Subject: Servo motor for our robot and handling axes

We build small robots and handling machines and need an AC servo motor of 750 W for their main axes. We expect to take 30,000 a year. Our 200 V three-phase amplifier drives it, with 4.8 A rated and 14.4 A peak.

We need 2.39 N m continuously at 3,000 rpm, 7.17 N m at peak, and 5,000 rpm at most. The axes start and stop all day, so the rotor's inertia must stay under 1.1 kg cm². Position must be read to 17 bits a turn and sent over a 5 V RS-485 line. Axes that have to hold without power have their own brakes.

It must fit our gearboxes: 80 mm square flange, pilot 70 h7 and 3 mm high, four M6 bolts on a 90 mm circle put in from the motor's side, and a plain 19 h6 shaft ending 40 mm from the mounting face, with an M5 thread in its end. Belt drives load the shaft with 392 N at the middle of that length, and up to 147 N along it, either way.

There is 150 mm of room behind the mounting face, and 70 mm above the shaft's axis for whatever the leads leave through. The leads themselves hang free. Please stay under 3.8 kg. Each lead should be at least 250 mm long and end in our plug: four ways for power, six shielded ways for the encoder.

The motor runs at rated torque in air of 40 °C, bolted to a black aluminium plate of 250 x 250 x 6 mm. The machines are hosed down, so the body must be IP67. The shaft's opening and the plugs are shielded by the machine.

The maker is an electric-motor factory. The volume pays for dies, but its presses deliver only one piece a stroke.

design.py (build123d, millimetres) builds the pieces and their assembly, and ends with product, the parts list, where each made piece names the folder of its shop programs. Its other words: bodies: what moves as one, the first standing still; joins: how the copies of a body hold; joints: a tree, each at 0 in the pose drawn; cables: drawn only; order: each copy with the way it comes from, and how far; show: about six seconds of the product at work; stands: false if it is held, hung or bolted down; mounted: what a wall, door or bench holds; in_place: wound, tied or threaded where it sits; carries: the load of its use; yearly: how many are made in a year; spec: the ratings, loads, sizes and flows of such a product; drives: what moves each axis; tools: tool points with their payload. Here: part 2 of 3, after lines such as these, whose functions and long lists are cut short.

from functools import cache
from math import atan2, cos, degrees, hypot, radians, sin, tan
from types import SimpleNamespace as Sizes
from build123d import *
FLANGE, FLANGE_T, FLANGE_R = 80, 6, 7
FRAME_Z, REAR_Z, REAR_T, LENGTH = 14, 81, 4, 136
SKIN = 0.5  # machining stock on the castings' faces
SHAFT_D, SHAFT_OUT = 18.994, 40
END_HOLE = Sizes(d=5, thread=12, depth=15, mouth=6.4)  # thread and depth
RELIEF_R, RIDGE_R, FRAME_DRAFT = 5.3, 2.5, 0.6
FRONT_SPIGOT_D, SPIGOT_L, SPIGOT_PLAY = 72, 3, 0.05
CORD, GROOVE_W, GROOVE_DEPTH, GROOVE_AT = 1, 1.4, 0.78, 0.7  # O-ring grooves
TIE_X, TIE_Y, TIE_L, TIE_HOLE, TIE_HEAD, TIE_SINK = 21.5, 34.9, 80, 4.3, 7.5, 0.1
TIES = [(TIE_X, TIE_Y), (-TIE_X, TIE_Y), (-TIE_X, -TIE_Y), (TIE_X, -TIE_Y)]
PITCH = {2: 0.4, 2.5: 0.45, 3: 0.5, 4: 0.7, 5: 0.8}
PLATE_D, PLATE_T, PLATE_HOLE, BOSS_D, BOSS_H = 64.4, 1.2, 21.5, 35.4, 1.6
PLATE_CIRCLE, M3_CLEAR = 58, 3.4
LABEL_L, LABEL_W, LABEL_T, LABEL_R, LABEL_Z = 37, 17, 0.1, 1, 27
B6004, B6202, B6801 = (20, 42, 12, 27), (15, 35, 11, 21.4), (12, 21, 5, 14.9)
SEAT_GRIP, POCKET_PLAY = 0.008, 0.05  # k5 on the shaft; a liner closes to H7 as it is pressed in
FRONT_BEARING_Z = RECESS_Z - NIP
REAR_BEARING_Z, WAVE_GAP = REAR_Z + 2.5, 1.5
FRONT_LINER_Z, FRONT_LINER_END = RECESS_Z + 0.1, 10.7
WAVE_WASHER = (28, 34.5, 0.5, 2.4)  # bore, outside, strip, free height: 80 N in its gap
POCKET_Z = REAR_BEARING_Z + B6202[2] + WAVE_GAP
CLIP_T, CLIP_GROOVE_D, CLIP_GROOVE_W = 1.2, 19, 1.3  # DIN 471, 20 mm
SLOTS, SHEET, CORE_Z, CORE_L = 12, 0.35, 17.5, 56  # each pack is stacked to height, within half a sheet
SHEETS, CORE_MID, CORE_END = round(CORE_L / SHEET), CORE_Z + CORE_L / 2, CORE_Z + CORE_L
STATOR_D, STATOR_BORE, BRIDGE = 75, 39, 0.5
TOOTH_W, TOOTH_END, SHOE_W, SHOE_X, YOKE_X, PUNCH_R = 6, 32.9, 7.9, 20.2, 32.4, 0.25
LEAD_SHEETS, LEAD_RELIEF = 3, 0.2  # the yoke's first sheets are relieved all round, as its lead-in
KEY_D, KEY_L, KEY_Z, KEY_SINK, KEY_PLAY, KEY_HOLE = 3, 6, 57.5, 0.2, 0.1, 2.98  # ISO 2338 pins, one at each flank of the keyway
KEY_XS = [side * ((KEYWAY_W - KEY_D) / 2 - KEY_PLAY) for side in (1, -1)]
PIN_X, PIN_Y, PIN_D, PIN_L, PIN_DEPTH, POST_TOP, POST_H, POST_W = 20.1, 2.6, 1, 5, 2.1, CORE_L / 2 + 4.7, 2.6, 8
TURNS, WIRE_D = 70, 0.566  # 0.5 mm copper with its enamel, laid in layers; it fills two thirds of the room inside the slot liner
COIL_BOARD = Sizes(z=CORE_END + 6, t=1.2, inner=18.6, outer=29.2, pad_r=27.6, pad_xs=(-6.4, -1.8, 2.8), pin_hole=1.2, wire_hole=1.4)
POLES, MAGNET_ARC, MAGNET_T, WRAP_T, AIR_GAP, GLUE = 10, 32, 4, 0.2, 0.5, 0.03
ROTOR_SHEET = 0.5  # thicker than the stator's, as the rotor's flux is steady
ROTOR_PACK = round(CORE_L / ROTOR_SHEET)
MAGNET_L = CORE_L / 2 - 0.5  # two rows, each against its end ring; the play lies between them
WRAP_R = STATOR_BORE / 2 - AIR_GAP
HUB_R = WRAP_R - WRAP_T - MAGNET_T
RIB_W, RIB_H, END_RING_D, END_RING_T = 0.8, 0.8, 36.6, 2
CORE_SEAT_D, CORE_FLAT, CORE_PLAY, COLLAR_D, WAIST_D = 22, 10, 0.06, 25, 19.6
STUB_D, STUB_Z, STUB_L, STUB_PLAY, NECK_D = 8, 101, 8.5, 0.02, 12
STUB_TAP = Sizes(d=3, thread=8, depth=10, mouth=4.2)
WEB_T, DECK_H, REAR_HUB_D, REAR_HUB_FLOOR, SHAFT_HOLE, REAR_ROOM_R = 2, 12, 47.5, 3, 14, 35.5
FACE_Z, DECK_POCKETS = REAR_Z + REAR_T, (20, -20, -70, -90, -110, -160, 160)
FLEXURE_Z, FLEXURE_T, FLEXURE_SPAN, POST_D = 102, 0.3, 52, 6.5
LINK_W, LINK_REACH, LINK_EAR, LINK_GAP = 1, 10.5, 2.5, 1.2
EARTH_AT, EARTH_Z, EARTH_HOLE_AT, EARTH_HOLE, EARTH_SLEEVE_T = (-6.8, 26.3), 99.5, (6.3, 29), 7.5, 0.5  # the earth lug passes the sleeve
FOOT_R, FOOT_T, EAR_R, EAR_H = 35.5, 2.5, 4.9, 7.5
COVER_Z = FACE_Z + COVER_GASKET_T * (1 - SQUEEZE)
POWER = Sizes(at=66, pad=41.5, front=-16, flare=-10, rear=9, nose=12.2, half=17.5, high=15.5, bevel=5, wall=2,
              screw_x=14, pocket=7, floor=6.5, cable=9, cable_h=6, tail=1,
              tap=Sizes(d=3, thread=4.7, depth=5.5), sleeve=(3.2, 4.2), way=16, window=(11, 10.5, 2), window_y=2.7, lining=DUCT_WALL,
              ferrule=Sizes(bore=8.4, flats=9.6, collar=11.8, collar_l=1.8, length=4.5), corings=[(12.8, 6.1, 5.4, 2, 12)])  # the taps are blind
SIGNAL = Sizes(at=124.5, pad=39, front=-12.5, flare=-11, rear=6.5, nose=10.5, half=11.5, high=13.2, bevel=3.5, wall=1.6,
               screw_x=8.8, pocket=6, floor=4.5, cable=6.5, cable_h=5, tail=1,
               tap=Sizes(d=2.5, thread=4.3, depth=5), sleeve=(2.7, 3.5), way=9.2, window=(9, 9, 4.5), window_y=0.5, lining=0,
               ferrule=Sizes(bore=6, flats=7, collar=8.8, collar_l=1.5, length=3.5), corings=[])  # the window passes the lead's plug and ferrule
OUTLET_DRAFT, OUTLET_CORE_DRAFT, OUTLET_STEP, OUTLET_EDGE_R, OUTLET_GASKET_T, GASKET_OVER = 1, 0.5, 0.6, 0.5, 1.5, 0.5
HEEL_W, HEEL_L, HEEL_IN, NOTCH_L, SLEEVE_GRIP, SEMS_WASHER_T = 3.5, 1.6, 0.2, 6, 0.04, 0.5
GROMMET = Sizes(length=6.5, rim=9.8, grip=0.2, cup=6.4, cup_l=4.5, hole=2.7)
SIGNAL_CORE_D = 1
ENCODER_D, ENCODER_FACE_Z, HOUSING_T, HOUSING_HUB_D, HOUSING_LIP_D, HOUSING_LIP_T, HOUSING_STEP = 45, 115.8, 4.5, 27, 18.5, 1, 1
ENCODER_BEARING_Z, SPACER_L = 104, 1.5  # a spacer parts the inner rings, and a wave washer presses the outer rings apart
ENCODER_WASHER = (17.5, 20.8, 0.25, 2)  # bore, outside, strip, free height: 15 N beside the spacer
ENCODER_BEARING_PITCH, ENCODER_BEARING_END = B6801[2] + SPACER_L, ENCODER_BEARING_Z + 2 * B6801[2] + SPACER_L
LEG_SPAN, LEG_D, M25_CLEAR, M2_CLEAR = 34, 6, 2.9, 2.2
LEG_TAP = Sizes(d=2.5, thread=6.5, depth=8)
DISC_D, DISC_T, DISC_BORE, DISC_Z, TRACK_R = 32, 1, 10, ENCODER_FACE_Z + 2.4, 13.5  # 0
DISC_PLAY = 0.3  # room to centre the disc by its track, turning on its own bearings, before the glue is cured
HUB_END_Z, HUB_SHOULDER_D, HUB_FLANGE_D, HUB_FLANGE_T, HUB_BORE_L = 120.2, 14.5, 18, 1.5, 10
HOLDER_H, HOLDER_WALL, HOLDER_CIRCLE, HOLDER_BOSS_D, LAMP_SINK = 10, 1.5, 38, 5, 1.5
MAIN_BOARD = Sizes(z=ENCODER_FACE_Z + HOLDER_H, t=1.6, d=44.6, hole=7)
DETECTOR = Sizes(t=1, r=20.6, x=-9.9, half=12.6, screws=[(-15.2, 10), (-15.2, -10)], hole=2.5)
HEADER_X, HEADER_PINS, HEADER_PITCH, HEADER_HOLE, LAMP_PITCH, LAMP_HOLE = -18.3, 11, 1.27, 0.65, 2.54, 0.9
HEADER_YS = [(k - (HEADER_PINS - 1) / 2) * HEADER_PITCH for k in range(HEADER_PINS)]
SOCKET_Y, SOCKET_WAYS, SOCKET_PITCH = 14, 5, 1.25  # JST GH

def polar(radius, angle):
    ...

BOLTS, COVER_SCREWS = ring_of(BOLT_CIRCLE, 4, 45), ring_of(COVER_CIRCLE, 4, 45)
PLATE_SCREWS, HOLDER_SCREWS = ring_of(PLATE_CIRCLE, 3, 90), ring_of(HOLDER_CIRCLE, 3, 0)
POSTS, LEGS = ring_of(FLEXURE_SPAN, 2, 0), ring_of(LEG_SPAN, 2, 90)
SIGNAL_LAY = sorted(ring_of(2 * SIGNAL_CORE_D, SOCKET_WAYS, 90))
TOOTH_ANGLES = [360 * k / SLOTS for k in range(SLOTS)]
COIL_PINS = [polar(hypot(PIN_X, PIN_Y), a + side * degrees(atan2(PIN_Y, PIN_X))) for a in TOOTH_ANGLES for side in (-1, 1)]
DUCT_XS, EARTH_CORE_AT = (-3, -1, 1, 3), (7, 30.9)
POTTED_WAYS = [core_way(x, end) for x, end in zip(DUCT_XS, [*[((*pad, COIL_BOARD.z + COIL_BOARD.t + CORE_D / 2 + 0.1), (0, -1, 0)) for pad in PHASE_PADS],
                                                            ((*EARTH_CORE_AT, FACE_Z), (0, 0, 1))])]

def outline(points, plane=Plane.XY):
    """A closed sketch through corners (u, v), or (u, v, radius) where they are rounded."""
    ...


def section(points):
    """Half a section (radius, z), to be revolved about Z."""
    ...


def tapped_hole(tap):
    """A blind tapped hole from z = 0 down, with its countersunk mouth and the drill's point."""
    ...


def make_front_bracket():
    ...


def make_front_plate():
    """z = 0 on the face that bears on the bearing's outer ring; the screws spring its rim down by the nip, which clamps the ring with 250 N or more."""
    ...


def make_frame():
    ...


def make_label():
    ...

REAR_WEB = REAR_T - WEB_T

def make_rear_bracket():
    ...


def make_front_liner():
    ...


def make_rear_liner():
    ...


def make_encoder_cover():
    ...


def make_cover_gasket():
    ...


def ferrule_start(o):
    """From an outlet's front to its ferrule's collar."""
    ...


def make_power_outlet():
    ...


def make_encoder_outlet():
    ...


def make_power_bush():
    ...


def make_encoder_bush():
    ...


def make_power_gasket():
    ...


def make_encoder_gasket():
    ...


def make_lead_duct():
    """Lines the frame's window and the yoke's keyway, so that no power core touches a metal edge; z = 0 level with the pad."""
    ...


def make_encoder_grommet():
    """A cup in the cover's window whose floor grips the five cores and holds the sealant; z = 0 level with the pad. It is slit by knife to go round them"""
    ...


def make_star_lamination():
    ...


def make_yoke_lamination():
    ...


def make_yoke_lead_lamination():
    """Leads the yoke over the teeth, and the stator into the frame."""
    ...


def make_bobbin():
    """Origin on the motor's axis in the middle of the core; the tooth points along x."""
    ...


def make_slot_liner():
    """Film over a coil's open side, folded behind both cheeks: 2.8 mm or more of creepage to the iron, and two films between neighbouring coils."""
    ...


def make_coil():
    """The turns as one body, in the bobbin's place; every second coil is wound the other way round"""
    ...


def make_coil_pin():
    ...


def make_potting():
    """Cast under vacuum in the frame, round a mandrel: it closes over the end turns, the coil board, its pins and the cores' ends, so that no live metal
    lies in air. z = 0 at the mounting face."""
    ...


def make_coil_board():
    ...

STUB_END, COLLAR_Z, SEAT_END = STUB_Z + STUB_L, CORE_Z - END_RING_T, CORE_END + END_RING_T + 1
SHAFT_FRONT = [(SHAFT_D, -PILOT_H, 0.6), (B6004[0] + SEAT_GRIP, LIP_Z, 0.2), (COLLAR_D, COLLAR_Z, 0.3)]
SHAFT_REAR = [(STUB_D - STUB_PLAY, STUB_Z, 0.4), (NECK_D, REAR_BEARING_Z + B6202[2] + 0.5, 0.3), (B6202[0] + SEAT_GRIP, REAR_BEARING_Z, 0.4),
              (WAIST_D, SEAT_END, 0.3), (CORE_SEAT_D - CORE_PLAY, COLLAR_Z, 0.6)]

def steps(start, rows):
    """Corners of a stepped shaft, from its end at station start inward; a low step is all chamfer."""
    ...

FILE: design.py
def make_shaft():
    """z = 0 at the mounting face."""
    with BuildPart() as part:
        revolve(section([(0, -SHAFT_OUT), *steps(-SHAFT_OUT, SHAFT_FRONT), *steps(STUB_END, SHAFT_REAR)[::-1], (0, STUB_END)]), Axis.Z)
        with Locations((0, 0, FRONT_BEARING_Z - CLIP_GROOVE_W)):
            add(ring(CLIP_GROOVE_D, COLLAR_D, CLIP_GROOVE_W), mode=Mode.SUBTRACT)
        # flat that drives the rotor's laminations
        with Locations((0, CORE_FLAT - CORE_PLAY / 2, COLLAR_Z)):
            Box(CORE_SEAT_D, 5, SEAT_END - COLLAR_Z, align=(Align.CENTER, Align.MIN, Align.MIN), mode=Mode.SUBTRACT)
        with Locations(Location((0, 0, -SHAFT_OUT), (180, 0, 0))):
            add(tapped_hole(END_HOLE), mode=Mode.SUBTRACT)
        with Locations((0, 0, STUB_END)):
            add(tapped_hole(STUB_TAP), mode=Mode.SUBTRACT)
    return part.part


def core_bore():
    with BuildSketch() as sketch:
        Circle(CORE_SEAT_D / 2)
        with Locations((0, CORE_FLAT)):
            Rectangle(CORE_SEAT_D, 5, align=(Align.CENTER, Align.MIN), mode=Mode.SUBTRACT)
    return sketch.sketch


def end_ring_sketch():
    with BuildSketch() as sketch:
        Circle(END_RING_D / 2)
        add(core_bore(), mode=Mode.SUBTRACT)
    return sketch.sketch


def make_end_ring():
    """Non-magnetic; closes the stack, covers the magnets' ends and takes the balancing putty."""
    with BuildPart() as part:
        extrude(end_ring_sketch(), amount=END_RING_T)
    return part.part


def rotor_sketch():
    """Ribs place the magnets; ten poles in twelve slots cog so little that the rows need no skew."""
    with BuildSketch() as sketch:
        Circle(HUB_R - GLUE)
        with PolarLocations(HUB_R, POLES, 180 / POLES):
            RectangleRounded(2 * RIB_H, RIB_W, PUNCH_R)
        add(core_bore(), mode=Mode.SUBTRACT)
    return sketch.sketch


def make_rotor_lamination():
    with BuildPart() as part:
        extrude(rotor_sketch(), amount=ROTOR_SHEET)
    return part.part


def make_magnet():
    with BuildPart() as part:
        revolve(section([(HUB_R, 0), (HUB_R + MAGNET_T, 0), (HUB_R + MAGNET_T, MAGNET_L), (HUB_R, MAGNET_L)]), Axis.Z, MAGNET_ARC)
    return part.part


def ring(bore, outside, height, edge=0):
    with BuildPart() as part:
        Cylinder(outside / 2, height, align=(Align.CENTER, Align.CENTER, Align.MIN))
        if edge:
            chamfer(part.edges().filter_by(GeomType.CIRCLE), edge)
        Hole(bore / 2)
    return part.part


def make_magnet_wrap():
    return ring(2 * (WRAP_R - WRAP_T), 2 * WRAP_R, CORE_L)


def make_balance_putty():
    with BuildPart() as part:
        Cylinder(1.3, 1.2, align=(Align.CENTER, Align.CENTER, Align.MIN))
        fillet(part.edges().sort_by(Axis.Z)[-1], 1)
    return part.part


# ---------------------------------------------------------------- encoder

HOUSING_FOOT, HOUSING_DEPTH = FLEXURE_Z + FLEXURE_T - ENCODER_FACE_Z, ENCODER_FACE_Z - ENCODER_BEARING_Z
HOUSING_SEAT_D = B6801[1] + 0.025  # H8, for retaining compound
HOUSING_BORE = [(HOUSING_SEAT_D / 2 + 0.3, 0), (HOUSING_SEAT_D / 2, -0.3), (HOUSING_SEAT_D / 2, -HOUSING_DEPTH), (HOUSING_LIP_D / 2, -HOUSING_DEPTH), (HOUSING_LIP_D / 2, HOUSING_FOOT)]
HOUSING_RIM = [(ENCODER_D / 2 - HOLDER_WALL - 0.35, 0), (ENCODER_D / 2 - HOLDER_WALL - 0.05, -0.3), (ENCODER_D / 2 - HOLDER_WALL - 0.05, -HOUSING_STEP), (ENCODER_D / 2 + 1, -HOUSING_STEP)]


@cache
def housing_casting():
    """z = 0 on the face that carries the detector board."""
    bore, depth, hub = B6801[1] / 2, HOUSING_DEPTH, HOUSING_HUB_D / 2
    end = -depth - HOUSING_LIP_T
    with BuildPart() as part:
        revolve(section([(bore - 0.3, SKIN), (ENCODER_D / 2, SKIN), (ENCODER_D / 2 - 0.2, -HOUSING_T, 0.8), (hub + 0.3, -HOUSING_T, 1), (hub, end, 0.8),
                         (HOUSING_LIP_D / 2 - 0.5, end), (HOUSING_LIP_D / 2 - 0.3, -depth + 0.4), (bore - 0.85, -depth + 0.4)]), Axis.Z)
        # legs for the flexure, tied to the hub
        with BuildSketch(Plane.YX.offset(HOUSING_T)):
            with Locations(*[(y, x) for x, y in LEGS]):
                Circle(LEG_D / 2 + 0.3)
        extrude(amount=-HOUSING_FOOT - HOUSING_T + SKIN, taper=2)
        with BuildSketch(Plane.YX.offset(HOUSING_T)):
            with GridLocations(HOUSING_HUB_D + 2, 0, 2, 1):
                Rectangle(5, 3.5)
        extrude(amount=6, taper=3)
        # relief under the detector board's pins, clear of their pads wherever the board is trimmed to
        with BuildSketch(Plane.YX.offset(-SKIN)):
            with Locations((0, HEADER_X + 0.7)):
                SlotOverall(HEADER_PINS * HEADER_PITCH + 2, 3.4)
        extrude(amount=SKIN + 1.6, taper=6, mode=Mode.SUBTRACT)
    return part.part


def make_encoder_housing():
    with BuildPart() as part:
        add(housing_casting())
        revolve(section([(0, 2), (0, HOUSING_FOOT), *HOUSING_BORE[::-1], *HOUSING_RIM, (HOUSING_RIM[-1][0], 2)]), Axis.Z, mode=Mode.SUBTRACT)
        split(bisect_by=Plane.XY.offset(HOUSING_FOOT), keep=Keep.TOP)
        with Locations(*[Location((x, y, HOUSING_FOOT), (180, 0, 0)) for x, y in LEGS]):
            add(tapped_hole(LEG_TAP), mode=Mode.SUBTRACT)
        with Locations(*HOLDER_SCREWS, *DETECTOR.screws):
            Hole(1, HOUSING_T + 1)
    return part.part


HUB_L = HUB_END_Z - STUB_Z
HUB_FRONT = [(B6801[0] + SEAT_GRIP, ENCODER_BEARING_END - STUB_Z, 0.3), (HUB_SHOULDER_D, DISC_Z - HUB_FLANGE_T - STUB_Z, 0.2), (HUB_FLANGE_D, DISC_Z - STUB_Z, 0.2)]
HUB_REAR = [(DISC_BORE - DISC_PLAY, DISC_Z - STUB_Z, 0.3)]
HUB_BORE = [(STUB_D / 2 + 0.3, 0), (STUB_D / 2, 0.3), (STUB_D / 2, HUB_BORE_L), (M3_CLEAR / 2, HUB_BORE_L), (M3_CLEAR / 2, HUB_L)]


def make_encoder_hub():
    with BuildPart() as part:
        revolve(section([*steps(0, HUB_FRONT), *steps(HUB_L, HUB_REAR)[::-1], *HUB_BORE[::-1]]), Axis.Z)
    return part.part


def make_code_disc():
    return ring(DISC_BORE, DISC_D, DISC_T)


def flexure_sketch():
    """A plate on narrow links: two pairs go to the bracket's posts, two across them to the encoder's legs. It yields along and across the shaft, not about it."""
    arms = ((FLEXURE_SPAN, POST_D, 0), (LEG_SPAN, LEG_D, 90))
    with BuildSketch() as sketch:
        for span, _, turn in arms:
            RectangleRounded(span + LINK_W, 2 * (LINK_REACH + LINK_EAR), 1.5, rotation=turn)
        for span, pad, turn in arms:
            slot = (pad - LINK_W) / 2 + LINK_GAP
            with PolarLocations((span - LINK_W - slot) / 2, 2, turn):
                RectangleRounded(slot, 2 * LINK_REACH, 1, mode=Mode.SUBTRACT)
            with PolarLocations(span / 2, 2, turn):
                Circle(pad / 2)
        fillet([v for v in sketch.vertices() for x, y in POSTS + LEGS if hypot(v.X - x, v.Y - y) < POST_D / 2 + 0.01 and min(abs(v.X), abs(v.Y)) > 1], 0.8)
        Circle(NECK_D / 2 + 1, mode=Mode.SUBTRACT)
        with Locations(*POSTS):
            Circle(M3_CLEAR / 2, mode=Mode.SUBTRACT)
        with Locations(*LEGS):
            Circle(M25_CLEAR / 2, mode=Mode.SUBTRACT)
    return sketch.sketch


def make_flexure():
    with BuildPart() as part:
        extrude(flexure_sketch(), amount=FLEXURE_T)
    return part.part


@cache
def make_holder_ring():
    """Dust ring between housing and main board, with the lamp's seat; z = 0 on the housing's face."""
    outer, inner, shelf = ENCODER_D / 2, ENCODER_D / 2 - HOLDER_WALL, HOLDER_H - HOLDER_WALL
    with BuildPart() as part:
        revolve(section([(inner, -HOUSING_STEP + 0.1), (outer - 0.1, -HOUSING_STEP + 0.1), (outer + 0.05, HOLDER_H), (inner - 0.15, HOLDER_H), (inner, 0)]), Axis.Z)
        with BuildSketch(Plane.YX.offset(-HOLDER_H)):
            with Locations(*[(y, x) for x, y in HOLDER_SCREWS]):
                Circle(HOLDER_BOSS_D / 2 + 0.1)
        extrude(amount=HOLDER_H, taper=0.7)
        # shelf and lamp seat
        with BuildSketch(Plane.XY.offset(shelf)):
            Circle(inner + 0.5)
            with Locations((-TRACK_R + 4, 0)):
                Rectangle(ENCODER_D, HEADER_PINS * HEADER_PITCH + 5, align=(Align.MAX, Align.CENTER), mode=Mode.INTERSECT)
        extrude(amount=HOLDER_WALL)
        with Locations((-TRACK_R, 0, shelf)):
            Cone(2.6, 2.7, 3.3, align=(Align.CENTER, Align.CENTER, Align.MAX))
        with Locations((-TRACK_R, 0, HOLDER_H)):
            CounterBoreHole(1.55, 2.05, LAMP_SINK, HOLDER_H)
        with Locations((HEADER_X - 0.1, 0, HOLDER_H)):
            Box(1.6, HEADER_PINS * HEADER_PITCH + 0.8, 2 * HOLDER_WALL, mode=Mode.SUBTRACT)
        with Locations(*[(x, y, 0) for x, y in HOLDER_SCREWS]):
            Cone(M2_CLEAR / 2, M2_CLEAR / 2 + 0.11, HOLDER_H, align=(Align.CENTER, Align.CENTER, Align.MIN), mode=Mode.SUBTRACT)
    return part.part


def main_board_sketch():
    with BuildSketch() as sketch:
        Circle(MAIN_BOARD.d / 2)
        Circle(MAIN_BOARD.hole / 2, mode=Mode.SUBTRACT)
    return sketch.sketch


def make_main_board():
    with BuildPart() as part:
        extrude(main_board_sketch(), amount=MAIN_BOARD.t)
        with Locations(*HOLDER_SCREWS):
            Hole(M2_CLEAR / 2)
        with Locations(*[(HEADER_X, y) for y in HEADER_YS]):
            Hole(HEADER_HOLE / 2)
        with Locations((-TRACK_R, LAMP_PITCH / 2), (-TRACK_R, -LAMP_PITCH / 2)):
            Hole(LAMP_HOLE / 2)
    return part.part


def detector_board_sketch():
    with BuildSketch() as sketch:
        Circle(DETECTOR.r)
        with Locations((DETECTOR.x, 0)):
            Rectangle(DETECTOR.r, 2 * DETECTOR.half, align=(Align.MAX, Align.CENTER), mode=Mode.INTERSECT)
        fillet(sketch.vertices(), 1)
    return sketch.sketch


def make_detector_board():
    with BuildPart() as part:
        extrude(detector_board_sketch(), amount=DETECTOR.t)
        with Locations(*DETECTOR.screws):
            Hole(DETECTOR.hole / 2)
        with Locations(*[(HEADER_X, y) for y in HEADER_YS]):
            Hole(HEADER_HOLE / 2)
    return part.part


# ---------------------------------------------------------------- bought parts

UP = (Align.CENTER, Align.CENTER, Align.MIN)
DOWN = (Align.CENTER, Align.CENTER, Align.MAX)
PAN_HEADS = {2: (4, 1.6), 2.5: (5, 2.1), 3: (5.6, 2.4)}  # ISO 7045
LOW_PAN_HEAD = (5.5, 2)  # JIS B 1111, M3


def cross_recess(span, top, depth):
    with BuildPart() as recess:
        for plane in (Plane.XZ, Plane.YZ):
            extrude(outline([(-span / 2, top), (span / 2, top), (span / 7, top - depth), (-span / 7, top - depth)], plane), amount=span / 9, both=True)
    return recess.part


def shank(d, length):
    return [(0, -length), (0.38 * d, -length), (d / 2, -length + 0.12 * d)]


@cache
def make_pan_screw(d, length, head=None):
    across, high = head or PAN_HEADS[d]
    with BuildPart() as part:
        revolve(section([*shank(d, length), (d / 2, 0), (across / 2, 0), (across / 2, high, 0.55 * high), (0, high)]), Axis.Z)
        add(cross_recess(0.58 * across, high, 0.7 * high), mode=Mode.SUBTRACT)
    return part.part


def make_sems_screw(d, length):
    """ISO 10644: a pan head screw with a small captive washer; z = 0 under the washer."""
    with BuildPart() as part:
        Cylinder(d, SEMS_WASHER_T, align=UP)
        with Locations((0, 0, SEMS_WASHER_T)):
            add(make_pan_screw(d, length))
    return part.part


def make_tie_screw():
    """DIN 965 M4, z = 0 on top of the head."""
    with BuildPart() as part:
        revolve(section([*shank(4, TIE_L), (2, 2 - TIE_HEAD / 2), (TIE_HEAD / 2, 0), (0, 0)]), Axis.Z)
        add(cross_recess(4.4, 0, 2.2), mode=Mode.SUBTRACT)
    return part.part


def ball_track(bearing, play=0):
    """The ring that the balls sweep."""
    bore, outside, width, _ = bearing
    with BuildPart() as track:
        with Locations((0, 0, width / 2)):
            Torus((bore + outside) / 4, 0.15 * (outside - bore) + play)
    return track.part


def make_inner_ring(bearing):
    with BuildPart() as part:
        add(ring(bearing[0], bearing[3], bearing[2]))
        add(ball_track(bearing, 0.02), mode=Mode.SUBTRACT)
    return part.part


def make_outer_ring(bearing):
    with BuildPart() as part:
        add(ring(bearing[3] + 0.4, bearing[1], bearing[2], 0.3))
        add(ball_track(bearing))
    return part.part


def make_retaining_ring():
    """DIN 471, 20 mm."""
    with BuildPart() as part:
        with BuildSketch():
            with Locations((0, -0.5)):
                Circle(CLIP_GROOVE_D / 2 + 2.1)
            with Locations((2.6, 11.2), (-2.6, 11.2)):
                Circle(2)
                Circle(1, mode=Mode.SUBTRACT)
            Circle(CLIP_GROOVE_D / 2, mode=Mode.SUBTRACT)
            with Locations((0, 11)):
                Rectangle(1.6, 6, mode=Mode.SUBTRACT)
        extrude(amount=CLIP_T)
    return part.part


def make_wave_washer(bore, outside, thick, free, gap):
    """Three waves, drawn at their free height; z = 0 on one of the two faces that squeeze them to the gap."""
    count, swing, middle = 24, (free - thick) / 2, (gap - thick) / 2
    rims = [Edge.make_spline([Vector(*polar(d / 2, 360 * k / count), middle + swing * cos(radians(3 * 360 * k / count))) for k in range(count)], periodic=True)
            for d in (bore, outside)]
    with BuildPart() as part:
        add(Solid.extrude(Face.make_surface_from_curves(*rims), (0, 0, thick)))
    return part.part


def make_o_ring(bore):
    with BuildPart() as part:
        Torus((bore + CORD) / 2, CORD / 2)
    return part.part


def make_lamp():
    """3 mm infrared point-source LED with a collimating lens: flange on z = 0, lens up, leads down."""
    with BuildPart() as part:
        revolve(section([(0, 0), (1.9, 0), (1.9, 1), (1.5, 1), (1.5, 5.16, 1.45), (0, 5.16)]), Axis.Z)
        with GridLocations(LAMP_PITCH, 0, 2, 1):
            Box(0.5, 0.5, 4, align=DOWN)
    return part.part


def make_pin_header():
    """Board stacker; its body stands on z = 0."""
    with BuildPart() as part:
        Box(2.1, HEADER_PINS * HEADER_PITCH, 1.5, align=UP)
        with Locations(*[(0, y, -DETECTOR.t - 0.6) for y in HEADER_YS]):
            Box(0.4, 0.4, HOLDER_H + MAIN_BOARD.t + 1.6, align=UP)
    return part.part


def make_board_socket():
    """JST GH, side entry, open toward +y."""
    with BuildPart() as part:
        Box(9.5, 4.2, 4.25, align=UP)
        with Locations((0, 0.6, 0.7)):
            Box(7.6, 3, 2.9, align=UP, mode=Mode.SUBTRACT)
        with Locations((0, 0.6, 3.6)):
            Box(3.2, 3, 1, align=UP, mode=Mode.SUBTRACT)
    return part.part


def make_board_plug():
    """JST GH housing with its latch, which keys it; origin as the socket's"""
    with BuildPart() as part:
        with Locations((0, 1.9, 0.75)):
            Box(7.5, 5.6, 2.8, align=UP)
        with Locations((0, 2.2, 3.55)):
            Box(3, 4.4, 0.9, align=UP)
    return part.part


LUG_T, LUG_L, LUG_BARREL, EARTH_WASHER = 0.8, 9.3, 3.4, (3.2, 7, 0.5)  # DIN 137 M3


def make_earth_lug():
    with BuildPart() as part:
        with BuildSketch():
            Circle(2.75)
            Rectangle(LUG_L - 4, 3, align=(Align.MIN, Align.CENTER))
            Circle(1.6, mode=Mode.SUBTRACT)
        extrude(amount=LUG_T)
        with BuildSketch(Plane.YZ.offset(LUG_L)):
            with Locations((0, LUG_BARREL / 2 + 0.1)):
                Circle(LUG_BARREL / 2)
                Circle(0.9, mode=Mode.SUBTRACT)
        extrude(amount=-4.8)
    return part.part


def make_ferrule(o):
    """As crimped: a hexagon that bites into the lead's sheath. Its collar takes pull and push between the outlet's ribs, its flats take twist."""
    with BuildPart() as part:
        Cylinder(o.ferrule.collar / 2, o.ferrule.collar_l, align=UP)
        with BuildSketch():
            RegularPolygon(o.ferrule.flats / 2, 6, major_radius=False, rotation=30)
        extrude(amount=o.ferrule.length)
        Hole(o.ferrule.bore / 2)
    return part.part


def make_screw_sleeve(o):
    """Carries an outlet screw's load past the plastic to the pad, and so sets the gasket's squeeze."""
    return ring(*o.sleeve, OUTLET_GASKET_T + o.floor)


def make_stator_pin():
    """ISO 2338."""
    with BuildPart() as part:
        Cylinder(KEY_D / 2, KEY_L, align=UP)
        chamfer(part.edges().filter_by(GeomType.CIRCLE), 0.3)
    return part.part


def make_earth_sleeve():
    """Lines the rear bracket's hole round the earth core."""
    return ring(EARTH_HOLE - 2 * EARTH_SLEEVE_T, EARTH_HOLE - GLUE, WEB_T + 1)


def make_sealant():
    """Fills the grommet's cup round the encoder's five cores, so that no damp creeps in along the lead."""
    with BuildPart() as part:
        Cylinder(GROMMET.cup / 2, GROMMET.cup_l, align=DOWN)
        with Locations(*SIGNAL_LAY):
            Hole(SIGNAL_CORE_D / 2)
    return part.part


POWER_PLUG_H, POWER_PLUG_PITCH, SIGNAL_PLUG_H = 8, 6.35, 12


def make_power_plug():
    """Four ways in line with two latches; the cores enter at y = 0."""
    with BuildPart() as part:
        with Locations((0, 7, 0)):
            Box(27, 14, POWER_PLUG_H, align=UP)
        for side in (1, -1):
            extrude(outline([(side * x, y) for x, y in [(13, 9), (15.5, 9), (15.5, 2), (17, 2), (17, 20), (18, 20), (16.8, 24), (15.5, 24), (15.5, 11), (13, 11)]],
                            Plane.XY.offset(2)), amount=4)
        with BuildSketch(Plane.XZ.offset(-14)):
            with Locations((0, POWER_PLUG_H / 2)):
                with GridLocations(POWER_PLUG_PITCH, 0, 4, 1):
                    Circle(2.7)
                    Circle(1.6, mode=Mode.SUBTRACT)
            with Locations((1.5 * POWER_PLUG_PITCH, POWER_PLUG_H / 2 + 2.8)):
                Rectangle(1.2, 1.2)
        extrude(amount=-13)
    return part.part


def make_encoder_plug():
    """Six ways in a shielded shell; the lead enters at y = 0."""
    with BuildPart() as part:
        extrude(outline([(-5, 0), (5, 0), (5, 6), (9.4, 12, 2), (9.4, 36, 1), (-9.4, 36, 1), (-9.4, 12, 2), (-5, 6)]), amount=SIGNAL_PLUG_H)
        chamfer(part.faces().filter_by(Plane.XY).edges(), 0.6)
        extrude(outline([(-5.5, 3.3), (3.5, 3.3), (5.5, 5), (5.5, 7), (3.5, 8.7), (-5.5, 8.7)], Plane.XZ.offset(-36)), amount=-7)
    return part.part


# ---------------------------------------------------------------- places

MOTOR = Location(Plane(origin=(0, 0, FLANGE / 2), x_dir=(-1, 0, 0), z_dir=(0, 1, 0)))
OVER = Rot(0, 180, 0)


def at(z, x=0, y=0, turn=0):
    return MOTOR * Location((x, y, z), (0, 0, turn))


def on_seat(o, x=0, y=0, z=0):
    return Location((x, o.at + y, FLANGE / 2 + o.pad + z))


def bush_place(o):
    return on_seat(o, 0, o.front, OUTLET_GASKET_T) * Location(Plane((0, 0, 0), x_dir=(-1, 0, 0), z_dir=(0, 1, 0)))


def ferrule_place(o):
    return bush_place(o) * Location((0, o.cable_h, ferrule_start(o)))


def spot(x, y, z):
    """A point of the motor's own frame in the product's."""
    return [-x, z, FLANGE / 2 + y]


def way(x, y, z):
    return [-x, z, y]


LABEL_PLACE = Location((0, LABEL_Z, FLANGE - (LABEL_Z - FRAME_Z + SKIN) * tan(radians(FRAME_DRAFT))), (-FRAME_DRAFT, 0, 0))
LUG_TURN = degrees(atan2(EARTH_CORE_AT[1] - EARTH_AT[1], EARTH_CORE_AT[0] - EARTH_AT[0]))
BOARD_TOP = MAIN_BOARD.z + MAIN_BOARD.t
MAGNET_PLACES = [(z, 360 * k / POLES) for z in (CORE_Z + GLUE, CORE_END - GLUE - MAGNET_L) for k in range(POLES)]
POWER_PLUG_AT, SIGNAL_PLUG_AT, PLUG_TURN = (-98, 187), (-80, 224), 30

if __name__ == "__main__":
    star, yoke, rotor_sheet, magnet, pin = make_star_lamination(), make_yoke_lamination(), make_rotor_lamination(), make_magnet(), make_coil_pin()
    tie_screw, putty, end_ring = make_tie_screw(), make_balance_putty(), make_end_ring()
    small_inner, small_outer = make_inner_ring(B6801), make_outer_ring(B6801)
    lead_yoke, film, key = make_yoke_lead_lamination(), make_slot_liner(), make_stator_pin()
    power_sleeve, signal_sleeve, power_screw, signal_screw = make_screw_sleeve(POWER), make_screw_sleeve(SIGNAL), make_sems_screw(3, 12), make_sems_screw(2.5, 10)
    assembly = Compound(children=[
        at(0) * make_front_bracket(),  # Front bracket-1
        at(FRONT_BEARING_Z) * OVER * make_front_plate(),  # Front plate-1
        *[at(FRONT_BEARING_Z - PLATE_T, x, y) * OVER * make_pan_screw(3, 6, LOW_PAN_HEAD) for x, y in PLATE_SCREWS],  # Plate screw
        at(FRAME_Z) * make_frame(),  # Frame-1
        LABEL_PLACE * make_label(),  # Label-1
        at(REAR_Z) * make_rear_bracket(),  # Rear bracket-1
        *[at(FACE_Z - TIE_SINK, x, y) * tie_screw for x, y in TIES],  # Tie screw
        at(FRAME_Z + GROOVE_AT + GROOVE_W / 2) * make_o_ring(FRONT_SPIGOT_D - 2 * GROOVE_DEPTH),  # Front O-ring-1
        at(REAR_Z - GROOVE_AT - GROOVE_W / 2) * make_o_ring(STATOR_D - 2 * GROOVE_DEPTH),  # Rear O-ring-1
        *[at(CORE_Z + k * SHEET) * star for k in range(SHEETS)],  # Star lamination
        *[at(CORE_Z + k * SHEET) * lead_yoke for k in range(LEAD_SHEETS)],  # Yoke lead lamination
        *[at(CORE_Z + k * SHEET) * yoke for k in range(LEAD_SHEETS, SHEETS)],  # Yoke lamination
        *[on_seat(POWER, x, KEY_Z - POWER.at, -KEY_SINK - KEY_L) * key for x in KEY_XS],  # Stator pin
        *[at(CORE_MID, turn=a) * make_bobbin() for a in TOOTH_ANGLES],  # Bobbin
        *[at(CORE_MID, turn=a) * make_coil() for a in TOOTH_ANGLES],  # Coil
        *[at(CORE_MID + POST_TOP - PIN_DEPTH, x, y, TOOTH_ANGLES[k // 2]) * pin for k, (x, y) in enumerate(COIL_PINS)],  # Coil pin
        *[at(CORE_MID, turn=a) * Rot(flip, 0, 0) * film for a in TOOTH_ANGLES for flip in (0, 180)],  # Slot liner
        at(0) * make_potting(),  # Potting-1
        on_seat(POWER) * make_lead_duct(),  # Lead duct-1
        at(COIL_BOARD.z) * make_coil_board(),  # Coil board-1
        at(0) * make_shaft(),  # Shaft-1
        *[at(CORE_Z + k * ROTOR_SHEET) * rotor_sheet for k in range(ROTOR_PACK)],  # Rotor lamination
        *[at(z, turn=a - MAGNET_ARC / 2) * magnet for z, a in MAGNET_PLACES],  # Magnet

        at(CORE_Z) * make_magnet_wrap(),  # Magnet wrap-1
        *[at(z) * end_ring for z in (COLLAR_Z, CORE_END)],  # End ring
        at(COLLAR_Z, 0, HUB_R) * OVER * putty,  # Balance putty-1
        at(CORE_END + END_RING_T, 0, HUB_R) * putty,  # Balance putty-2
        at(FRONT_LINER_Z) * make_front_liner(),  # Front liner-1
        at(REAR_Z + REAR_WEB) * make_rear_liner(),  # Rear liner-1
        at(FRONT_BEARING_Z) * make_inner_ring(B6004),  # Front bearing inner-1
        at(FRONT_BEARING_Z) * make_outer_ring(B6004),  # Front bearing outer-1
        at(FRONT_BEARING_Z - CLIP_T) * make_retaining_ring(),  # Retaining ring-1
        at(REAR_BEARING_Z) * make_inner_ring(B6202),  # Rear bearing inner-1
        at(REAR_BEARING_Z) * make_outer_ring(B6202),  # Rear bearing outer-1
        at(POCKET_Z - WAVE_GAP) * make_wave_washer(*WAVE_WASHER, WAVE_GAP),  # Wave washer-1
        at(REAR_Z + REAR_WEB - 0.3, *EARTH_HOLE_AT) * make_earth_sleeve(),  # Earth sleeve-1
        at(EARTH_Z, *EARTH_AT, LUG_TURN) * make_earth_lug(),  # Earth lug-1
        at(EARTH_Z + LUG_T, *EARTH_AT) * ring(*EARTH_WASHER),  # Earth washer-1
        at(EARTH_Z + LUG_T + EARTH_WASHER[2], *EARTH_AT) * make_pan_screw(3, 6),  # Earth screw-1
        at(STUB_Z) * make_encoder_hub(),  # Encoder hub-1
        at(HUB_END_Z) * make_pan_screw(3, 16),  # Hub screw-1
        at(DISC_Z) * make_code_disc(),  # Code disc-1
        *[at(ENCODER_BEARING_Z + k * ENCODER_BEARING_PITCH) * small_inner for k in range(2)],  # Encoder bearing inner
        *[at(ENCODER_BEARING_Z + k * ENCODER_BEARING_PITCH) * small_outer for k in range(2)],  # Encoder bearing outer
        at(ENCODER_BEARING_Z + B6801[2]) * ring(B6801[0] + 0.1, HUB_SHOULDER_D, SPACER_L),  # Encoder spacer-1
        at(ENCODER_BEARING_Z + B6801[2]) * make_wave_washer(*ENCODER_WASHER, SPACER_L),  # Encoder wave washer-1
        at(ENCODER_FACE_Z) * make_encoder_housing(),  # Encoder housing-1
        at(FLEXURE_Z) * make_flexure(),  # Flexure-1
        *[at(FLEXURE_Z, x, y) * OVER * make_pan_screw(2.5, 6) for x, y in LEGS],  # Leg screw
        *[at(FLEXURE_Z + FLEXURE_T, x, y) * make_pan_screw(3, 6) for x, y in POSTS],  # Flexure screw
        at(ENCODER_FACE_Z) * make_detector_board(),  # Detector board-1
        *[at(ENCODER_FACE_Z + DETECTOR.t, x, y) * make_pan_screw(2, 4) for x, y in DETECTOR.screws],  # Detector screw
        at(ENCODER_FACE_Z + DETECTOR.t, HEADER_X) * make_pin_header(),  # Pin header-1
        at(ENCODER_FACE_Z) * make_holder_ring(),  # Holder ring-1
        at(MAIN_BOARD.z - LAMP_SINK + 1, -TRACK_R, 0, 90) * OVER * make_lamp(),  # Lamp-1
        at(MAIN_BOARD.z) * make_main_board(),  # Main board-1
        *[at(BOARD_TOP, x, y) * make_pan_screw(2, 16) for x, y in HOLDER_SCREWS],  # Board screw
        at(BOARD_TOP, 0, SOCKET_Y) * make_board_socket(),  # Board socket-1
        at(BOARD_TOP, 0, SOCKET_Y) * make_board_plug(),  # Board plug-1
        at(FACE_Z) * make_cover_gasket(),  # Cover gasket-1
        at(COVER_Z) * make_encoder_cover(),  # Encoder cover-1
        *[at(COVER_Z + EAR_H, x, y) * make_pan_screw(3, 8) for x, y in COVER_SCREWS],  # Cover screw
        on_seat(POWER) * make_power_gasket(),  # Power gasket-1
        bush_place(POWER) * make_power_bush(),  # Power bush-1
        ferrule_place(POWER) * make_ferrule(POWER),  # Power ferrule-1
        on_seat(POWER, z=OUTLET_GASKET_T) * make_power_outlet(),  # Power outlet-1
        *[on_seat(POWER, side * POWER.screw_x) * power_sleeve for side in (1, -1)],  # Power outlet sleeve
        *[on_seat(POWER, side * POWER.screw_x, 0, OUTLET_GASKET_T + POWER.floor) * power_screw for side in (1, -1)],  # Power outlet screw
        on_seat(SIGNAL, 0, SIGNAL.window_y) * make_encoder_grommet(),  # Encoder grommet-1
        on_seat(SIGNAL, 0, SIGNAL.window_y) * make_sealant(),  # Sealant-1
        on_seat(SIGNAL) * make_encoder_gasket(),  # Encoder gasket-1
        bush_place(SIGNAL) * make_encoder_bush(),  # Encoder bush-1
        ferrule_place(SIGNAL) * make_ferrule(SIGNAL),  # Encoder ferrule-1
        on_seat(SIGNAL, z=OUTLET_GASKET_T) * make_encoder_outlet(),  # Encoder outlet-1
        *[on_seat(SIGNAL, side * SIGNAL.screw_x) * signal_sleeve for side in (1, -1)],  # Encoder outlet sleeve
        *[on_seat(SIGNAL, side * SIGNAL.screw_x, 0, OUTLET_GASKET_T + SIGNAL.floor) * signal_screw for side in (1, -1)],  # Encoder outlet screw
        Location((*POWER_PLUG_AT, 0), (0, 0, PLUG_TURN)) * make_power_plug(),  # Power plug-1
        Location((*SIGNAL_PLUG_AT, 0), (0, 0, PLUG_TURN)) * make_encoder_plug(),  # Encoder plug-1
    ])


# ---------------------------------------------------------------- the product

def copies(piece, count, start=1):
    return [f"{piece}-{k}" for k in range(start, start + count)]


def made(folder, material, finish, **more):
    return {"folder": folder, "material": material, "finish": finish, **more}


def bought(name, material, finish, **more):
    return {"bought": name, "material": material, "finish": finish, **more}


def screw(name, finish, d, start, tip):
    return bought(name, "steel", finish, threads=[{"male": True, "d": d, "pitch": PITCH[d], "from": [0, 0, -start], "to": [0, 0, -tip]}])


def stack(names):
    return [{"put": [name], "from": [0, 1, 0], "travel": 3} for name in names]


def bonded(names):
    return [[a, b, "glue"] for a, b in zip(names, names[1:])]


def put(names, side, travel):
    return {"put": [names] if isinstance(names, str) else names, "from": side, "travel": travel}


def radially(angle):
    return way(*polar(1, angle), 0)


def outlet_steps(name):
    return [put(f"{name} gasket-1", TOP, 10), put(f"{name} bush-1", TOP, 10), put(f"{name} ferrule-1", TOP, 10),
            {"group": f"{name} outlet".lower(), "steps": [put(f"{name} outlet-1", TOP, 10), put(copies(f"{name} outlet sleeve", 2), TOP, 20)]},
            put(f"@{name} outlet".lower(), TOP, 20), put(copies(f"{name} outlet screw", 2), TOP, 26)]


def cable(d, finish, route):
    return {"d": d, "finish": finish, "through": [["stator", list(point), list(direction)] for point, direction in route]}


def inside(route):
    return [(spot(*point), way(*direction)) for point, direction in route]


def from_plug(place, x, y, z):
    """A point in a plug's own frame, in the product's."""
    c, s = polar(1, PLUG_TURN)
    return [place[0] + c * x - s * y, place[1] + s * x + c * y, z]


FRONT, REAR, TOP = [0, -1, 0], [0, 1, 0], [0, 0, 1]
STARS, ROTOR_SHEETS = copies("Star lamination", SHEETS), copies("Rotor lamination", ROTOR_PACK)
LEAD_YOKES, YOKES, FILMS = copies("Yoke lead lamination", LEAD_SHEETS), copies("Yoke lamination", SHEETS - LEAD_SHEETS), copies("Slot liner", 2 * SLOTS)
BOBBINS, COILS, PINS, MAGNETS = copies("Bobbin", SLOTS), copies("Coil", SLOTS), copies("Coil pin", 2 * SLOTS), copies("Magnet", 2 * POLES)
END_RINGS = copies("End ring", 2)
FRONT_BEARING, REAR_BEARING = ([f"{name} bearing inner-1", f"{name} bearing outer-1"] for name in ("Front", "Rear"))
PLUG_WAY = [*polar(1, 90 + PLUG_TURN), 0]
POWER_Y, SIGNAL_Y = (o.pad + OUTLET_GASKET_T + o.cable_h for o in (POWER, SIGNAL))
POWER_END, SIGNAL_END = (o.at + o.front + ferrule_start(o) + o.ferrule.length for o in (POWER, SIGNAL))
FAN_OUT = 20  # the power lead's cores run free before its plug

POWER_LEAD = [(spot(0, POWER_Y, POWER_END), FRONT), (spot(0, POWER_Y, POWER.at + POWER.front), FRONT),
              ((-7, 25, 96), (-0.54, -0.69, 0.48)), ((-29, 16, 112), (-0.8, 0.14, 0.58)), ((-48, 33, 128), (-0.37, 0.88, 0.29)), ((-52, 65, 127), (-0.03, 0.97, -0.25)),
              ((-52, 97, 113), (0.04, 0.86, -0.51)), ((-49, 125, 91), (0.1, 0.65, -0.75)), ((-49, 142, 58), (-0.14, 0.19, -0.97)), ((-63, 146, 23), (-0.58, 0.26, -0.77)),
              (from_plug(POWER_PLUG_AT, 0, -FAN_OUT, POWER.cable / 2 + 0.5), PLUG_WAY)]
SIGNAL_LEAD = [(spot(0, SIGNAL_Y, SIGNAL_END), FRONT), (spot(0, SIGNAL_Y, SIGNAL.at + SIGNAL.front), FRONT),
               ((18, 80, 93), (0.5, -0.54, 0.68)), ((23, 77, 128), (-0.23, 0.46, 0.86)), ((5, 105, 141), (-0.61, 0.79, -0.11)), ((-16, 128, 126), (-0.52, 0.64, -0.57)),
               ((-32, 152, 107), (-0.47, 0.67, -0.58)), ((-48, 172, 84), (-0.42, 0.45, -0.79)), ((-59, 184, 53), (-0.21, 0.3, -0.93)), ((-66, 198, 23), (-0.28, 0.57, -0.77)),
               (from_plug(SIGNAL_PLUG_AT, 0, 0, SIGNAL_PLUG_H / 2), PLUG_WAY)]
# U, V, W and earth: colour and place in the sheath
POWER_CORES = [("red", (-1.9, -0.6)), ("white", (-0.7, 1.4)), ("black", (0.7, -1.4)), ("green", (1.9, 0.6))]
LUG_END = [EARTH_AT[k] + v for k, v in enumerate(polar(LUG_L, LUG_TURN))]
EARTH_END = [((*EARTH_CORE_AT, EARTH_Z - 3.5), (0, 0, 1)), ((*LUG_END, EARTH_Z + LUG_BARREL / 2 + 0.1), (*polar(-1, LUG_TURN), 0))]
CORE_WAYS = [*POTTED_WAYS[:-1], POTTED_WAYS[-1] + EARTH_END]
SIGNAL_CORES = ["red", "black", "blue", "white", "green"]  # +5 V, 0 V, data -, data +, shield

product = {
    "name": "AC servo motor, 750 W",
    "yearly": 30000,
    "pieces": {
        "Front bracket": made("front_bracket", "aluminium A380", "aluminium"),
        "Front plate": made("front_plate", "steel DC01", "zinc steel"),
        "Frame": made("frame", "aluminium A380", "black paint"),
        "Rear bracket": made("rear_bracket", "aluminium A380", "black paint"),
        "Encoder cover": made("encoder_cover", "aluminium A380", "black paint"),
        "Label": made("label", "PET", "white plastic"),
        "Shaft": made("shaft", "steel C45", "steel"),
        # A motor maker cuts yoke and star nested from one strip and stacks them in the die; this press gives one piece a stroke
        "Star lamination": made("star_lamination", "electrical steel M270-35A", "steel"),
        "Yoke lamination": made("yoke_lamination", "electrical steel M270-35A", "steel"),
        "Yoke lead lamination": made("yoke_lead_lamination", "electrical steel M270-35A", "steel"),
        "Rotor lamination": made("rotor_lamination", "electrical steel M400-50A", "steel"),
        "End ring": made("end_ring", "stainless steel 304", "stainless steel"),
        "Front liner": made("front_liner", "steel C45", "steel"),
        "Rear liner": made("rear_liner", "steel C45", "steel"),
        "Bobbin": made("bobbin", "PBT-GF30 V0", "#e8e0c8 plastic"),
        "Slot liner": made("slot_liner", "PET", "white plastic", set=True),  # its flaps are folded once it lies on the coil
        "Lead duct": made("lead_duct", "PBT-GF30 V0", "#e8e0c8 plastic"),
        "Coil board": made("coil_board", "FR4", "green"),
        "Encoder hub": made("encoder_hub", "stainless steel 303", "stainless steel"),
        "Encoder housing": made("encoder_housing", "zinc", "zinc"),
        "Flexure": made("flexure", "stainless spring steel 301", "stainless steel"),
        "Holder ring": made("holder_ring", "PC", "black plastic"),
        "Detector board": made("detector_board", "FR4", "green"),
        "Main board": made("main_board", "FR4", "green"),
        "Power outlet": made("power_outlet", "PBT-GF30 V0", "#55555f plastic"),
        "Encoder outlet": made("encoder_outlet", "PBT-GF30 V0", "#55555f plastic"),
        # the frame runs at about 100 C under rated load, so the seals are FKM
        "Encoder grommet": made("encoder_grommet", "rubber FKM", "black rubber"),
        "Power bush": made("power_bush", "rubber FKM", "black rubber"),
        "Encoder bush": made("encoder_bush", "rubber FKM", "black rubber"),
        "Power gasket": made("power_gasket", "rubber FKM", "black rubber"),
        "Encoder gasket": made("encoder_gasket", "rubber FKM", "black rubber"),
        "Cover gasket": made("cover_gasket", "rubber FKM", "black rubber"),
        "Coil": bought(f"enamelled copper winding wire 0.5 mm, grade 2, {TURNS} turns, 0.87 ohm", "copper", "copper", grams=17.9),
        "Coil pin": bought("tinned brass square terminal pin 0.8 x 5", "brass C260", "tin"),
        "Potting": bought("alumina-filled epoxy potting resin, class F", "epoxy", "#ddd8c8 plastic", grams=96),  # 48 cm3 at 2 g/cm3, with what soaks in
        "Magnet": bought("NdFeB N42SH arc magnet R18.8 x R14.8 x 32 degrees x 27.5", "neodymium", "nickel", grams=7.7),
        "Magnet wrap": bought("resin-bonded glass banding tape 0.2 mm", "glass fibre", "#cdbf8a plastic", grams=2.4),
        "Balance putty": bought("epoxy balancing putty", "epoxy", "#3a6ea5 plastic", grams=0.01),
        # all four bearings have non-contact seals and are greased for life
        "Front bearing inner": {"bought": "BEARING 6004"}, "Front bearing outer": {"bought": "BEARING 6004"},
        "Rear bearing inner": {"bought": "BEARING 6202"}, "Rear bearing outer": {"bought": "BEARING 6202"},
        "Encoder bearing inner": {"bought": "BEARING 6801"}, "Encoder bearing outer": {"bought": "BEARING 6801"},
        "Retaining ring": bought("DIN 471 retaining ring 20 x 1.2", "spring steel", "blackened steel", flexible=True),
        "Wave washer": bought("wave spring washer for a 35 mm bearing, 34.5 x 28 x 0.5, 2.4 high", "spring steel", "blackened steel", flexible=True),
        "Encoder wave washer": bought("wave spring washer for a 21 mm bearing, 20.8 x 17.5 x 0.25, 2 high", "spring steel", "blackened steel", flexible=True),
        "Encoder spacer": bought("ground bearing spacer ring 12 x 14.5 x 1.5", "steel", "steel"),
        "Front O-ring": {"bought": "ORING 70x1", "material": "rubber FKM"},
        "Rear O-ring": {"bought": "ORING 73x1", "material": "rubber FKM"},
        "Tie screw": screw("DIN 965 countersunk screw M4x80, class 8.8", "blackened steel", 4, TIE_L - 22, TIE_L),
        "Plate screw": screw("JIS B 1111 pan head screw M3x6", "blackened steel", 3, 0, 6),
        "Earth screw": {"bought": "ISO7045 M3x6"},
        "Flexure screw": {"bought": "ISO7045 M3x6"},
        "Hub screw": {"bought": "ISO7045 M3x16"},
        "Leg screw": {"bought": "ISO7045 M2.5x6"},
        "Detector screw": {"bought": "ISO7045 M2x4"},
        "Board screw": {"bought": "ISO7045 M2x16"},
        "Cover screw": {"bought": "ISO7045 M3x8"},
        "Power outlet screw": screw("ISO 10644 pan head screw M3x12 with captive washer", "zinc steel", 3, 1, 12 - SEMS_WASHER_T),
        "Encoder outlet screw": screw("ISO 10644 pan head screw M2.5x10 with captive washer", "zinc steel", 2.5, 1, 10 - SEMS_WASHER_T),
        "Power outlet sleeve": bought("steel compression limiter for M3, 4.2 x 8", "steel", "zinc steel"),
        "Encoder outlet sleeve": bought("steel compression limiter for M2.5, 3.5 x 6", "steel", "zinc steel"),
        "Earth lug": bought("crimp ring terminal M3 for 18 AWG", "copper", "tin"),
        "Earth washer": {"bought": "DIN137 M3"},
        "Stator pin": {"bought": "ISO2338 3x6"},
        "Power ferrule": bought("flanged brass crimp ferrule for a 9 mm cable", "brass C260", "brass"),
        "Encoder ferrule": bought("flanged brass crimp ferrule for a 6.5 mm cable", "brass C260", "brass"),
        "Earth sleeve": bought("silicone insulating sleeve 7.5 x 0.5", "silicone", "white rubber"),
        "Sealant": bought("two-part epoxy sealing paste, non-slump", "epoxy", "#ddd8c8 plastic", grams=0.2),
        "Code disc": bought("chrome-on-glass encoder disc 32 x 10 x 1, 512 lines with index and commutation tracks", "glass", "clear", grams=1.8),
        "Lamp": {"bought": "LED 3", "finish": "clear"},
        "Pin header": bought("board stacker pin header 1 x 11, 1.27 mm", "PA6", "black plastic", grams=0.2),
        "Board socket": bought("JST GH socket SM05B-GHS-TB", "PA6", "#eee8d5 plastic", grams=0.2),
        "Board plug": bought("JST GH plug GHR-05V-S", "PA6", "white plastic", grams=0.2),
        "Power plug": bought("Universal MATE-N-LOK plug, 4 ways, 600 V 15 A", "PA6", "#eee8d5 plastic", grams=9),
        "Encoder plug": bought("shielded encoder plug, 6 ways, 30 V 1 A", "PBT", "black plastic", grams=13),
    },
    "bodies": {
        "stator": ["Frame-1"],
        "rotor": ["Shaft-1", *ROTOR_SHEETS, *MAGNETS, *END_RINGS, "Magnet wrap-1", *copies("Balance putty", 2), FRONT_BEARING[0], REAR_BEARING[0], "Retaining ring-1",
                  "Encoder hub-1", "Hub screw-1", "Code disc-1", *copies("Encoder bearing inner", 2), "Encoder spacer-1"],
    },
    "joins": [
        *bonded(STARS), *bonded(LEAD_YOKES + YOKES), *bonded([END_RINGS[0], *ROTOR_SHEETS, END_RINGS[1]]),  # self-bonding varnish
        *[[star, yoke, "press"] for star, yoke in zip(STARS[LEAD_SHEETS:], YOKES)],  # the yoke slides on at 120 C, both packs flush on the press's table
        *[[name, "Frame-1", "press"] for name in YOKES],  # shrunk on at 150 C, with retaining compound
        *[[name, "Frame-1", "press"] for name in copies("Stator pin", 2)],
        *[[name, "Potting-1", "glue"] for name in (*BOBBINS, *COILS, *FILMS, "Coil board-1", "Lead duct-1", "Frame-1")],
        *[[coil, bobbin, "tie"] for coil, bobbin in zip(COILS, BOBBINS)],
        *[[pin, BOBBINS[k // 2], "press"] for k, pin in enumerate(PINS)],
        *[[pin, COILS[k // 2], "solder"] for k, pin in enumerate(PINS)],
        *[[pin, "Coil board-1", "solder"] for pin in PINS],
        *[[name, "Shaft-1", "glue"] for name in (*END_RINGS, *ROTOR_SHEETS)],
        *[[name, END_RINGS[k // POLES], "glue"] for k, name in enumerate(MAGNETS)],  # and to every sheet under it
        *[[name, "Magnet wrap-1", "glue"] for name in MAGNETS],
        ["Balance putty-1", END_RINGS[0], "glue"], ["Balance putty-2", END_RINGS[1], "glue"],
        ["Front liner-1", "Front bracket-1", "press"], ["Rear liner-1", "Rear bracket-1", "press"],  # with retaining compound as well
        [FRONT_BEARING[0], "Shaft-1", "press"], [REAR_BEARING[0], "Shaft-1", "press"], ["Retaining ring-1", "Shaft-1", "snap"],
        *[[name, "Encoder hub-1", "press"] for name in copies("Encoder bearing inner", 2)],
        *[[name, "Encoder housing-1", "glue"] for name in copies("Encoder bearing outer", 2)],
        ["Code disc-1", "Encoder hub-1", "glue"],
        ["Pin header-1", "Detector board-1", "solder"], ["Pin header-1", "Main board-1", "solder"], ["Lamp-1", "Main board-1", "solder"],
        ["Board socket-1", "Main board-1", "solder"],
        ["Board plug-1", "Board socket-1", "press"],  # its latch holds it
        ["Earth sleeve-1", "Rear bracket-1", "glue"], ["Sealant-1", "Encoder grommet-1", "glue"], ["Encoder grommet-1", "Encoder cover-1", "press"],
        *[[sleeve, f"{name} outlet-1", "press"] for name in ("Power", "Encoder") for sleeve in copies(f"{name} outlet sleeve", 2)],
        ["Label-1", "Frame-1", "glue"],
        ["Hub screw-1", "Shaft-1", "glue"],  # thread locker, which every screw but the earth's has
    ],
    "joints": [{"name": "shaft", "type": "hinge", "on": "stator", "moves": "rotor", "at": spot(0, 0, 0), "axis": FRONT}],
    "drives": [{"joint": "shaft", "by": ["Coil-1", "Magnet-1"], "rated": 2.39, "peak": 7.17, "speed": 5000 * 6, "brake": False}],
    "tools": [{"on": "Shaft-1", "at": spot(0, 0, -SHAFT_OUT / 2), "payload_kg": 40}],
